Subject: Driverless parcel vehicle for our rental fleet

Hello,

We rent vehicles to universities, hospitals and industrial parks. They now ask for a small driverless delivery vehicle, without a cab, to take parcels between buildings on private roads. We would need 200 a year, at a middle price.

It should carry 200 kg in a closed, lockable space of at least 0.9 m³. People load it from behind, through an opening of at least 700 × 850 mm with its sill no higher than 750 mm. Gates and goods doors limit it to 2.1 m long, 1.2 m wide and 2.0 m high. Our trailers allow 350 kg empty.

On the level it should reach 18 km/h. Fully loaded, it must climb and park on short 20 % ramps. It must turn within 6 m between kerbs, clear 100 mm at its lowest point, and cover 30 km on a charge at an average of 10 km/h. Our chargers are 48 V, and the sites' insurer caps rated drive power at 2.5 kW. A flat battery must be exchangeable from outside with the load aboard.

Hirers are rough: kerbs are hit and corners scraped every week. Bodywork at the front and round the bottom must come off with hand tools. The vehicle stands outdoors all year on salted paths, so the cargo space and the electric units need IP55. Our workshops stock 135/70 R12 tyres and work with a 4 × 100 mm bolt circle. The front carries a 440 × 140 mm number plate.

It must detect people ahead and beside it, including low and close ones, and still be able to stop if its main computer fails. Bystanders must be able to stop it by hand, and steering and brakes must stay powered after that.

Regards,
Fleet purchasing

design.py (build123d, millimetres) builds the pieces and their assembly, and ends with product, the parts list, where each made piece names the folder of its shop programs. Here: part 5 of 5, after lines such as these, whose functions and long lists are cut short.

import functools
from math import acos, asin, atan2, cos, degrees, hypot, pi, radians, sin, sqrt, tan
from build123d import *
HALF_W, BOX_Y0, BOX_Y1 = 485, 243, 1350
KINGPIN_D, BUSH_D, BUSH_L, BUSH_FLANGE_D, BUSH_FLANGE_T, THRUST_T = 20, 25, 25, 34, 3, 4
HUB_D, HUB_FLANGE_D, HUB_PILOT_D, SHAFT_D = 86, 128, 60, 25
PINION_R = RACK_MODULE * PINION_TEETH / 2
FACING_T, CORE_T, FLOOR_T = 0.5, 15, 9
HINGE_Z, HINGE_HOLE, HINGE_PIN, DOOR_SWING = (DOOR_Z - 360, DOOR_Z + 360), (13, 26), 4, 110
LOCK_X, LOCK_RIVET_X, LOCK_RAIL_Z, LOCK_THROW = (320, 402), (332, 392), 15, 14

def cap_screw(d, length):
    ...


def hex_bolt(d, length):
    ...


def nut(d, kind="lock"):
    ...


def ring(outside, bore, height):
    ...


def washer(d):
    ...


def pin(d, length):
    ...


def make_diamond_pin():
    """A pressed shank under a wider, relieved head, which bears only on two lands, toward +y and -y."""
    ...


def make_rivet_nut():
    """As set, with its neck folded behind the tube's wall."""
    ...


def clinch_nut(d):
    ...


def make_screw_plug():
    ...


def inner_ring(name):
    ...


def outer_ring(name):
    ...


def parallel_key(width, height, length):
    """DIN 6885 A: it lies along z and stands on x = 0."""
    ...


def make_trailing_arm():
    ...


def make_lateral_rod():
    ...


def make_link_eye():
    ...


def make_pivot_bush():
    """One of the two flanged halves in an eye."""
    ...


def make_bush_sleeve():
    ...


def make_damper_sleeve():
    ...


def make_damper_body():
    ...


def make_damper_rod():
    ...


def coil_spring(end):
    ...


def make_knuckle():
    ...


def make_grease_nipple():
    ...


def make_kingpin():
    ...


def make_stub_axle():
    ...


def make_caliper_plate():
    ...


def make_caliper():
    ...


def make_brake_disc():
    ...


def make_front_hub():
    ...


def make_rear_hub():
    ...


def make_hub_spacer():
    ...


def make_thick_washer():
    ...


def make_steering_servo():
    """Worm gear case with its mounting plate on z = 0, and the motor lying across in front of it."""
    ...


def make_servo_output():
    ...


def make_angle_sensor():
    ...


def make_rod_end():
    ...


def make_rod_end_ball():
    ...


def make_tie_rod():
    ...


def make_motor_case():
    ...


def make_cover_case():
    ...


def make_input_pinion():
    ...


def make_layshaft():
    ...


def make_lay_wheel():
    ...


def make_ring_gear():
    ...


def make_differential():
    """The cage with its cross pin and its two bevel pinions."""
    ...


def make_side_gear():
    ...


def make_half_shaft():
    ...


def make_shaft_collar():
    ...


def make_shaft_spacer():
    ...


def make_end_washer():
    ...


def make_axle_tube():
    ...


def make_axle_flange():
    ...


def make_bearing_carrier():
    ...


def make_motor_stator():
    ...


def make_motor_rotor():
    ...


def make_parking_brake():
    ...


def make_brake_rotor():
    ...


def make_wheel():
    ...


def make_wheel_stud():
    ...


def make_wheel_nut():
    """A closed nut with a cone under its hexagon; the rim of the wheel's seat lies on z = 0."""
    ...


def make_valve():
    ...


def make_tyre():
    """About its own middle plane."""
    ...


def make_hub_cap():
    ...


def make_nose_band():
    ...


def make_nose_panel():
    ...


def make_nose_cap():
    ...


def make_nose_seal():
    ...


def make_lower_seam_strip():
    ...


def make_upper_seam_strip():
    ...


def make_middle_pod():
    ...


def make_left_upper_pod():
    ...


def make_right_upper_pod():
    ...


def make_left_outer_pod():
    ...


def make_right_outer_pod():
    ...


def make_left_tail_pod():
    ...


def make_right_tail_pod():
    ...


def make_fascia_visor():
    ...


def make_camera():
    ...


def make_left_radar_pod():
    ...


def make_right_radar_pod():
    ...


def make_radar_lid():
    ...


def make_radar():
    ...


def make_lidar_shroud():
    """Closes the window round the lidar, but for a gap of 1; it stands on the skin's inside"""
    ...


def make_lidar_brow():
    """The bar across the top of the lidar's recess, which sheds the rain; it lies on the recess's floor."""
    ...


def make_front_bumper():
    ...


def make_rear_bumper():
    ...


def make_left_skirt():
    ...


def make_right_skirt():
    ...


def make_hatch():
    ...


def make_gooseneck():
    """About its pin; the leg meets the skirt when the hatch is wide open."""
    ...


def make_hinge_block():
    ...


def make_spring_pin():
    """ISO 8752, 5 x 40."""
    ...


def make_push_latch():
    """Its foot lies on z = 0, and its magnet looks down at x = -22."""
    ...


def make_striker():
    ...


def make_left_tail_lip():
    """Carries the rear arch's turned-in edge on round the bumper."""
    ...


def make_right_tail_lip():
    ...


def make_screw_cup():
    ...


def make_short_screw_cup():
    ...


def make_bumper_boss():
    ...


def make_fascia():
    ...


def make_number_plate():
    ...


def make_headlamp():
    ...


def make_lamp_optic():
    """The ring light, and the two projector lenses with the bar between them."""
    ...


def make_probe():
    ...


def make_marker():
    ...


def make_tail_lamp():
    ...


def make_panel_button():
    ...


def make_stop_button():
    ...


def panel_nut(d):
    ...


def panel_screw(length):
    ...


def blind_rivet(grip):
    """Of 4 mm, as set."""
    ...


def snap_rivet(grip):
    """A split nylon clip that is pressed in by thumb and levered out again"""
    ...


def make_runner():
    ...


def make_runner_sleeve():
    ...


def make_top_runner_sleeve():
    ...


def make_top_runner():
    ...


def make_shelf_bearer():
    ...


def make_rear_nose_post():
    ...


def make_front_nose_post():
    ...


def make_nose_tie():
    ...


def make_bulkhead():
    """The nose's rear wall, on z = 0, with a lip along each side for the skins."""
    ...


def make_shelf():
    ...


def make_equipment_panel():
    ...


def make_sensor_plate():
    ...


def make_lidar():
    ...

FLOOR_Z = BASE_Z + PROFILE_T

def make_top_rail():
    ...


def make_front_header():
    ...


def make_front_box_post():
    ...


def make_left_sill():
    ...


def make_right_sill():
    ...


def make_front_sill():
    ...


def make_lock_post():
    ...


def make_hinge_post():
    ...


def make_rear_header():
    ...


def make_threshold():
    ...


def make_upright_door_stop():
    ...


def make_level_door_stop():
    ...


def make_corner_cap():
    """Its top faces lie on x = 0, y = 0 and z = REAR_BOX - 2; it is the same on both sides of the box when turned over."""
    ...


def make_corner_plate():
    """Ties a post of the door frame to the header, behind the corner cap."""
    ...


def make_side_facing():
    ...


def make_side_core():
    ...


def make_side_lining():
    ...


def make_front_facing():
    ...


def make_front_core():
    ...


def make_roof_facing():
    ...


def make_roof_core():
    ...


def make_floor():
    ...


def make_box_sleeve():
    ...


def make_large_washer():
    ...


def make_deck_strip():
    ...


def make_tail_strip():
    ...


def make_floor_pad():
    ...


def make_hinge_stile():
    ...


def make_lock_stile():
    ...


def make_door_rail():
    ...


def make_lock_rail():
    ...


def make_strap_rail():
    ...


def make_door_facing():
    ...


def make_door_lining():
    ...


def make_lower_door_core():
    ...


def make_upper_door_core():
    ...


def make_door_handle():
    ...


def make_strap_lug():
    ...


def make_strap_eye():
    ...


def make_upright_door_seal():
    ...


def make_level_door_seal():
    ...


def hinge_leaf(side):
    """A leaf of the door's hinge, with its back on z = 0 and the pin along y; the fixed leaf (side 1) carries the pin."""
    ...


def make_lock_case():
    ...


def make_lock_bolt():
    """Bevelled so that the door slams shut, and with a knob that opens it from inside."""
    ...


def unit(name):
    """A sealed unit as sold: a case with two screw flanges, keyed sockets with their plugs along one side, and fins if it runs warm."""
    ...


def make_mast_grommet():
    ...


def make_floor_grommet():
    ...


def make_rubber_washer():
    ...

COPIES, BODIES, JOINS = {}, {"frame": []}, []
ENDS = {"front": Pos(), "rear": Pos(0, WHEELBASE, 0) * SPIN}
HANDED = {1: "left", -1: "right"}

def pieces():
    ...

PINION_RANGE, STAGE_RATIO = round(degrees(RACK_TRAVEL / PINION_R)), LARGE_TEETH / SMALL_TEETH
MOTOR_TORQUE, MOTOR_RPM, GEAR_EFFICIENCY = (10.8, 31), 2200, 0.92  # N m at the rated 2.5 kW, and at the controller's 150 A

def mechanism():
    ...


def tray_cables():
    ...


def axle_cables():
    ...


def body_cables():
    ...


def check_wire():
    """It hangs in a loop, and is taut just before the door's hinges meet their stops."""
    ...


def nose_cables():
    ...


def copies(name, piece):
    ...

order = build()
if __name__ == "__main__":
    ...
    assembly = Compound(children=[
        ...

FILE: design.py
        *copies("Key 5x25", parallel_key(5, 5, 25)),  # Key 5x25
        *copies("Bearing 6002 inner ring", inner_ring("6002")),  # Bearing 6002 inner ring
        *copies("Bearing 6002 outer ring", outer_ring("6002")),  # Bearing 6002 outer ring
        *copies("Sensor magnet", pin(6, 3)),  # Sensor magnet
        *copies("Angle sensor", make_angle_sensor()),  # Angle sensor
        *copies("Screw M4x12", cap_screw(4, 12)),  # Screw M4x12
        *copies("Steering servo", make_steering_servo()),  # Steering servo
        *copies("Servo output", make_servo_output()),  # Servo output
        *copies("Screw M6x20", cap_screw(6, 20)),  # Screw M6x20
        *copies("Screw M8x65", cap_screw(8, 65)),  # Screw M8x65
        *copies("Knuckle", make_knuckle()),  # Knuckle
        *copies("Grease nipple", make_grease_nipple()),  # Grease nipple
        *copies("Caliper plate", make_caliper_plate()),  # Caliper plate
        *copies("Stub axle", make_stub_axle()),  # Stub axle
        *copies("Screw M8x30", cap_screw(8, 30)),  # Screw M8x30
        *copies("Front hub", make_front_hub()),  # Front hub
        *copies("Wheel stud", make_wheel_stud()),  # Wheel stud
        *copies("Brake disc", make_brake_disc()),  # Brake disc
        *copies("Screw M6x16", cap_screw(6, 16)),  # Screw M6x16
        *copies("Bearing 6205 inner ring", inner_ring("6205")),  # Bearing 6205 inner ring
        *copies("Bearing 6205 outer ring", outer_ring("6205")),  # Bearing 6205 outer ring
        *copies("Hub spacer", make_hub_spacer()),  # Hub spacer
        *copies("Thick washer", make_thick_washer()),  # Thick washer
        *copies("Lock nut M16", nut(16)),  # Lock nut M16
        *copies("Caliper", make_caliper()),  # Caliper
        *copies("Screw M8x20", cap_screw(8, 20)),  # Screw M8x20
        *copies("Thrust bearing", ring(35, 20.1, THRUST_T)),  # Thrust bearing
        *copies("Kingpin", make_kingpin()),  # Kingpin
        *copies("Washer M10", washer(10)),  # Washer M10
        *copies("Tie rod", make_tie_rod()),  # Tie rod
        *copies("Thin nut M10", nut(10, "thin")),  # Thin nut M10
        *copies("Rod end", make_rod_end()),  # Rod end
        *copies("Rod end ball", make_rod_end_ball()),  # Rod end ball
        *copies("Bolt M10x30", hex_bolt(10, 30)),  # Bolt M10x30
        *copies("Trailing arm", make_trailing_arm()),  # Trailing arm
        *copies("Link eye", make_link_eye()),  # Link eye
        *copies("Pivot bush", make_pivot_bush()),  # Pivot bush
        *copies("Bush sleeve", make_bush_sleeve()),  # Bush sleeve
        *copies("Bolt M12x70", hex_bolt(12, 70)),  # Bolt M12x70
        *copies("Lock nut M12", nut(12)),  # Lock nut M12
        *copies("Lateral rod", make_lateral_rod()),  # Lateral rod
        *copies("Front damper body", make_damper_body()),  # Front damper body
        *copies("Front damper rod", make_damper_rod()),  # Front damper rod
        *copies("Front coil spring", coil_spring("front")),  # Front coil spring
        *copies("Front damper sleeve", make_damper_sleeve()),  # Front damper sleeve
        *copies("Lock nut M10", nut(10)),  # Lock nut M10
        *copies("Bolt M10x50", hex_bolt(10, 50)),  # Bolt M10x50
        *copies("Motor case", make_motor_case()),  # Motor case
        *copies("Dowel 6x20", pin(6, 20)),  # Dowel 6x20
        *copies("Input pinion", make_input_pinion()),  # Input pinion
        *copies("Bearing 6005 inner ring", inner_ring("6005")),  # Bearing 6005 inner ring
        *copies("Bearing 6005 outer ring", outer_ring("6005")),  # Bearing 6005 outer ring
        *copies("Layshaft", make_layshaft()),  # Layshaft
        *copies("Key 8x25", parallel_key(8, 7, 25)),  # Key 8x25
        *copies("Lay wheel", make_lay_wheel()),  # Lay wheel
        *copies("Bearing 6204 inner ring", inner_ring("6204")),  # Bearing 6204 inner ring
        *copies("Bearing 6204 outer ring", outer_ring("6204")),  # Bearing 6204 outer ring
        *copies("Differential", make_differential()),  # Differential
        *copies("Side gear", make_side_gear()),  # Side gear
        *copies("Ring gear", make_ring_gear()),  # Ring gear
        *copies("Bearing 6007 inner ring", inner_ring("6007")),  # Bearing 6007 inner ring
        *copies("Bearing 6007 outer ring", outer_ring("6007")),  # Bearing 6007 outer ring
        *copies("Cover case", make_cover_case()),  # Cover case
        *copies("Screw M6x25", cap_screw(6, 25)),  # Screw M6x25
        *copies("Drain plug", make_screw_plug()),  # Drain plug
        *copies("Shaft seal", ring(40, SHAFT_D, 7)),  # Shaft seal
        *copies("Filler plug", make_screw_plug()),  # Filler plug
        *copies("Motor stator", make_motor_stator()),  # Motor stator
        *copies("Motor rotor", make_motor_rotor()),  # Motor rotor
        *copies("Key 6x20", parallel_key(6, 6, 20)),  # Key 6x20
        *copies("Parking brake", make_parking_brake()),  # Parking brake
        *copies("Brake rotor", make_brake_rotor()),  # Brake rotor
        *copies("Screw M6x65", cap_screw(6, 65)),  # Screw M6x65
        *copies("Bolt M8x25", hex_bolt(8, 25)),  # Bolt M8x25
        *copies("Axle tube", make_axle_tube()),  # Axle tube
        *copies("Axle flange", make_axle_flange()),  # Axle flange
        *copies("Bearing carrier", make_bearing_carrier()),  # Bearing carrier
        *copies("Half shaft", make_half_shaft()),  # Half shaft
        *copies("Shaft collar", make_shaft_collar()),  # Shaft collar
        *copies("Shaft spacer", make_shaft_spacer()),  # Shaft spacer
        *copies("Key 8x40", parallel_key(8, 7, 40)),  # Key 8x40
        *copies("Rear hub", make_rear_hub()),  # Rear hub
        *copies("End washer", make_end_washer()),  # End washer
        *copies("Bolt M10x25", hex_bolt(10, 25)),  # Bolt M10x25
        *copies("Rear damper body", make_damper_body()),  # Rear damper body
        *copies("Rear damper rod", make_damper_rod()),  # Rear damper rod
        *copies("Rear coil spring", coil_spring("rear")),  # Rear coil spring
        *copies("Rear damper sleeve", make_damper_sleeve()),  # Rear damper sleeve
        *copies("Runner", make_runner()),  # Runner
        *copies("Runner sleeve", make_runner_sleeve()),  # Runner sleeve
        *copies("Rear nose post", make_rear_nose_post()),  # Rear nose post
        *copies("Front nose post", make_front_nose_post()),  # Front nose post
        *copies("Shelf bearer", make_shelf_bearer()),  # Shelf bearer
        *copies("Top runner", make_top_runner()),  # Top runner
        *copies("Top runner sleeve", make_top_runner_sleeve()),  # Top runner sleeve
        *copies("Nose tie", make_nose_tie()),  # Nose tie
        *copies("Rivet nut", make_rivet_nut()),  # Rivet nut
        *copies("Shelf", make_shelf()),  # Shelf
        *copies("Rivet for 4 mm", blind_rivet(4)),  # Rivet for 4 mm
        *copies("Equipment panel", make_equipment_panel()),  # Equipment panel
        *copies("Main computer", unit("Main computer")),  # Main computer
        *copies("Inertial unit", unit("Inertial unit")),  # Inertial unit
        *copies("Backup computer", unit("Backup computer")),  # Backup computer
        *copies("Network switch", unit("Network switch")),  # Network switch
        *copies("Gateway", unit("Gateway")),  # Gateway
        *copies("Recorder", unit("Recorder")),  # Recorder
        *copies("Sensor plate", make_sensor_plate()),  # Sensor plate
        *copies("Mast grommet", make_mast_grommet()),  # Mast grommet
        *copies("Dowel 4x12", pin(4, 12)),  # Dowel 4x12
        *copies("Diamond pin", make_diamond_pin()),  # Diamond pin
        *copies("Lidar", make_lidar()),  # Lidar
        *copies("Screw M5x12", cap_screw(5, 12)),  # Screw M5x12
        *copies("Left antenna", unit("Left antenna")),  # Left antenna
        *copies("Right antenna", unit("Right antenna")),  # Right antenna
        *copies("Screw M6x45", cap_screw(6, 45)),  # Screw M6x45
        *copies("Lock nut M6", nut(6)),  # Lock nut M6
        *copies("Bulkhead", make_bulkhead()),  # Bulkhead
        *copies("Clinch nut M6", clinch_nut(6)),  # Clinch nut M6
        *copies("Rivet for 3.5 mm", blind_rivet(3.5)),  # Rivet for 3.5 mm
        *copies("Bolt M10x85", hex_bolt(10, 85)),  # Bolt M10x85
        *copies("Floor pad", make_floor_pad()),  # Floor pad
        *copies("Tail strip", make_tail_strip()),  # Tail strip
        *copies("Deck strip", make_deck_strip()),  # Deck strip
        *copies("Threshold", make_threshold()),  # Threshold
        *copies("Lock post", make_lock_post()),  # Lock post
        *copies("Hinge post", make_hinge_post()),  # Hinge post
        *copies("Corner plate", make_corner_plate()),  # Corner plate
        *copies("Rear header", make_rear_header()),  # Rear header
        *copies("Upright door stop", make_upright_door_stop()),  # Upright door stop
        *copies("Level door stop", make_level_door_stop()),  # Level door stop
        *copies("Strap lug", make_strap_lug()),  # Strap lug
        *copies("Strap eye", make_strap_eye()),  # Strap eye
        *copies("Steel rivet for 6 mm", blind_rivet(6)),  # Steel rivet for 6 mm
        *copies("Upright door seal", make_upright_door_seal()),  # Upright door seal
        *copies("Level door seal", make_level_door_seal()),  # Level door seal
        *copies("Hinge stile", make_hinge_stile()),  # Hinge stile
        *copies("Door rail", make_door_rail()),  # Door rail
        *copies("Lock rail", make_lock_rail()),  # Lock rail
        *copies("Strap rail", make_strap_rail()),  # Strap rail
        *copies("Lock stile", make_lock_stile()),  # Lock stile
        *copies("Door lining", make_door_lining()),  # Door lining
        *copies("Lower door core", make_lower_door_core()),  # Lower door core
        *copies("Upper door core", make_upper_door_core()),  # Upper door core
        *copies("Door facing", make_door_facing()),  # Door facing
        *copies("Door handle", make_door_handle()),  # Door handle
        *copies("Steel rivet for 4.5 mm", blind_rivet(4.5)),  # Steel rivet for 4.5 mm
        *copies("Door leaf", hinge_leaf(-1)),  # Door leaf
        *copies("Post leaf", hinge_leaf(1)),  # Post leaf
        *copies("Lock case", make_lock_case()),  # Lock case
        *copies("Lock bolt", make_lock_bolt()),  # Lock bolt
        *copies("Steel rivet for 5.5 mm", blind_rivet(5.5)),  # Steel rivet for 5.5 mm
        *copies("Side facing", make_side_facing()),  # Side facing
        *copies("Side core", make_side_core()),  # Side core
        *copies("Side lining", make_side_lining()),  # Side lining
        *copies("Left sill", make_left_sill()),  # Left sill
        *copies("Rivet for 3 mm", blind_rivet(3)),  # Rivet for 3 mm
        *copies("Right sill", make_right_sill()),  # Right sill
        *copies("Floor", make_floor()),  # Floor
        *copies("Floor grommet", make_floor_grommet()),  # Floor grommet
        *copies("Box sleeve", make_box_sleeve()),  # Box sleeve
        *copies("Large washer", make_large_washer()),  # Large washer
        *copies("Bolt M10x40", hex_bolt(10, 40)),  # Bolt M10x40
        *copies("Front facing", make_front_facing()),  # Front facing
        *copies("Front core", make_front_core()),  # Front core
        *copies("Front sill", make_front_sill()),  # Front sill
        *copies("Front box post", make_front_box_post()),  # Front box post
        *copies("Roof facing", make_roof_facing()),  # Roof facing
        *copies("Roof core", make_roof_core()),  # Roof core
        *copies("Front header", make_front_header()),  # Front header
        *copies("Top rail", make_top_rail()),  # Top rail
        *copies("Corner cap", make_corner_cap()),  # Corner cap
        *copies("Front bumper", make_front_bumper()),  # Front bumper
        *copies("Bumper boss", make_bumper_boss()),  # Bumper boss
        *copies("Probe", make_probe()),  # Probe
        *copies("Marker", make_marker()),  # Marker
        *copies("Number plate", make_number_plate()),  # Number plate
        *copies("Fascia", make_fascia()),  # Fascia
        *copies("Headlamp", make_headlamp()),  # Headlamp
        *copies("Lamp optic", make_lamp_optic()),  # Lamp optic
        *copies("Screw M4x8", cap_screw(4, 8)),  # Screw M4x8
        *copies("Fascia visor", make_fascia_visor()),  # Fascia visor
        *copies("Camera", make_camera()),  # Camera
        *copies("Screw M6x40", cap_screw(6, 40)),  # Screw M6x40
        *copies("Rear bumper", make_rear_bumper()),  # Rear bumper
        *copies("Tail lamp", make_tail_lamp()),  # Tail lamp
        *copies("Stop button", make_stop_button()),  # Stop button
        *copies("Button nut", panel_nut(22)),  # Button nut
        *copies("Left tail lip", make_left_tail_lip()),  # Left tail lip
        *copies("Screw cup", make_screw_cup()),  # Screw cup
        *copies("Right tail lip", make_right_tail_lip()),  # Right tail lip
        *copies("Left skirt", make_left_skirt()),  # Left skirt
        *copies("Left tail pod", make_left_tail_pod()),  # Left tail pod
        *copies("Short screw cup", make_short_screw_cup()),  # Short screw cup
        *copies("Washer M6", washer(6)),  # Washer M6
        *copies("Screw M6x10", cap_screw(6, 10)),  # Screw M6x10
        *copies("Right skirt", make_right_skirt()),  # Right skirt
        *copies("Right tail pod", make_right_tail_pod()),  # Right tail pod
        *copies("Hinge block", make_hinge_block()),  # Hinge block
        *copies("Push latch", make_push_latch()),  # Push latch
        *copies("Hatch", make_hatch()),  # Hatch
        *copies("Gooseneck", make_gooseneck()),  # Gooseneck
        *copies("Striker", make_striker()),  # Striker
        *copies("Spring pin", make_spring_pin()),  # Spring pin
        *copies("Snap rivet for 5.4 mm", snap_rivet(5.4)),  # Snap rivet for 5.4 mm
        *copies("Rubber washer", make_rubber_washer()),  # Rubber washer
        *copies("Nose band", make_nose_band()),  # Nose band
        *copies("Nose seal", make_nose_seal()),  # Nose seal
        *copies("Lower seam strip", make_lower_seam_strip()),  # Lower seam strip
        *copies("Left radar pod", make_left_radar_pod()),  # Left radar pod
        *copies("Radar", make_radar()),  # Radar
        *copies("Radar lid", make_radar_lid()),  # Radar lid
        *copies("Right radar pod", make_right_radar_pod()),  # Right radar pod
        *copies("Panel screw M6x10", panel_screw(10)),  # Panel screw M6x10
        *copies("Nose cap", make_nose_cap()),  # Nose cap
        *copies("Upper seam strip", make_upper_seam_strip()),  # Upper seam strip
        *copies("Middle pod", make_middle_pod()),  # Middle pod
        *copies("Left upper pod", make_left_upper_pod()),  # Left upper pod
        *copies("Right upper pod", make_right_upper_pod()),  # Right upper pod
        *copies("Left outer pod", make_left_outer_pod()),  # Left outer pod
        *copies("Right outer pod", make_right_outer_pod()),  # Right outer pod
        *copies("Lidar brow", make_lidar_brow()),  # Lidar brow
        *copies("Lidar shroud", make_lidar_shroud()),  # Lidar shroud
        *copies("Panel button", make_panel_button()),  # Panel button
        *copies("Nose panel", make_nose_panel()),  # Nose panel
        *copies("Panel screw M6x20", panel_screw(20)),  # Panel screw M6x20
        *copies("Wheel", make_wheel()),  # Wheel
        *copies("Valve", make_valve()),  # Valve
        *copies("Tyre", make_tyre()),  # Tyre
        *copies("Wheel nut", make_wheel_nut()),  # Wheel nut
        *copies("Hub cap", make_hub_cap()),  # Hub cap
    ])

    axle_torque = [round(torque * STAGE_RATIO**2 * GEAR_EFFICIENCY) for torque in MOTOR_TORQUE]
    product = {
        "name": "AutoBots-X1 delivery vehicle",
        "yearly": 200,
        "pieces": pieces(),
        "bodies": BODIES,
        # Screws in tapped metal are set with threadlocker; the gear case's joint, the motor's flange and the floor's edge are laid in sealant, which isn't drawn
        "joins": JOINS,
        **mechanism(),
        "couples": [
            {"follows": "rack", "drive": "steering", "ratio": round(radians(PINION_R), 5), "between": ["Rack-1", "Steering pinion-1"]},
            *({"follows": f"rear {hand} wheel", "drive": "drive", "ratio": 1, "between": [f"Side gear-{n + 1}", "Differential-1"], "unit": True} for n, hand in enumerate(HANDED.values())),
            {"follows": "layshaft", "drive": "drive", "ratio": -STAGE_RATIO, "between": ["Layshaft-1", "Ring gear-1"]},
            {"follows": "motor", "drive": "layshaft", "ratio": -STAGE_RATIO, "between": ["Input pinion-1", "Lay wheel-1"]},
        ],
        "drives": [  # the drive's brake holds the laden vehicle twice over on a 20% slope, which is all that the rear tyres grip; the controller slows it for bends
            {"joint": "steering", "by": ["Steering servo-1", "Servo output-1"], "rated": 22, "peak": 55, "speed": 900},
            {"joint": "drive", "by": ["Motor stator-1", "Motor rotor-1"], "rated": axle_torque[0], "peak": axle_torque[1], "speed": round(6 * MOTOR_RPM / STAGE_RATIO**2), "brake": True},
            {"joint": "lock bolt", "by": ["Lock case-1", "Lock bolt-1"], "rated": 40, "peak": 60, "speed": 50},
        ],
        "rolls": {"along": [0, -1, 0], "wheels": [[f"{end} {hand} wheel", f"Tyre-{2 * k + n + 1}"] for k, end in enumerate(ENDS) for n, hand in enumerate(HANDED.values())], "driven_by": "rear left wheel"},
        "tools": [{"on": "Floor-1", "at": [0, (BOX_Y0 + BOX_Y1) / 2, FLOOR_Z + FLOOR_T], "payload_kg": 200}],
        "carries": [{"on": ["Floor-1"], "newtons": 2000}],
        # 48 V, 150 A peak: battery > contactor box (150 A fuse) > motor controller (three phases, encoder and thermistor to the motor), steering servo (10 A), converter (13 A), charging socket (26 A).
        # 12 V, 40 A: converter, with the backup battery in parallel > fuse box > control board (10 A), brake actuator (17 A), main computer (10 A), backup computer (2 A), network switch (3 A), each on its own fuse.
        # The control board switches the lamps, the lock and the parking brake, reads the probes, and runs CAN (with a TVS pair at each header) to battery, contactor box, motor controller, servo, brake actuator, both computers and the angle sensor, which it feeds with 5 V.
        # The three stop buttons, in series, break the contactor's coil and the parking brake's supply: the drive stops and the spring brake closes, while steering and service brakes stay powered.
        # The main computer feeds and reads cameras, radars and buttons; lidar, inertial unit (two antennas) and gateway (recorder) hang on the switch, which feeds them and links them to both computers.
        "cables": tray_cables() + axle_cables() + body_cables() + nose_cables() + check_wire(),
        "order": order,
        "show": [
            {"light": True, "seconds": 0.3},
            {"move": {"drive": 160, "steering": PINION_RANGE}, "seconds": 1.1},
            {"move": {"drive": 340, "steering": -PINION_RANGE}, "seconds": 1.3},
            {"move": {"drive": 400, "steering": 0, "front suspension": 3.5}, "seconds": 0.5},
            {"move": {"drive": 460, "front suspension": 0, "rear suspension": 3.5}, "seconds": 0.4},
            {"move": {"drive": 500, "rear suspension": 0}, "seconds": 0.4},
            {"move": {"lock bolt": LOCK_THROW}, "seconds": 0.3},
            {"move": {"door": DOOR_SWING, "hatch": 80}, "seconds": 1.3},
            {"move": {"door": 0, "hatch": 0}, "seconds": 1},
            {"move": {"lock bolt": 0}, "seconds": 0.3},
        ],
        # IP55 is the rating of the cargo box and of each electric unit; chassis and nose are open below, and drain and cool there
        "spec": {"grams": 300000, "volts": 48, "watts": 2500, "ip": 55, "mates": [["Front hub-1", "PCD 100"], ["Rear hub-1", "PCD 100"]]},
    }
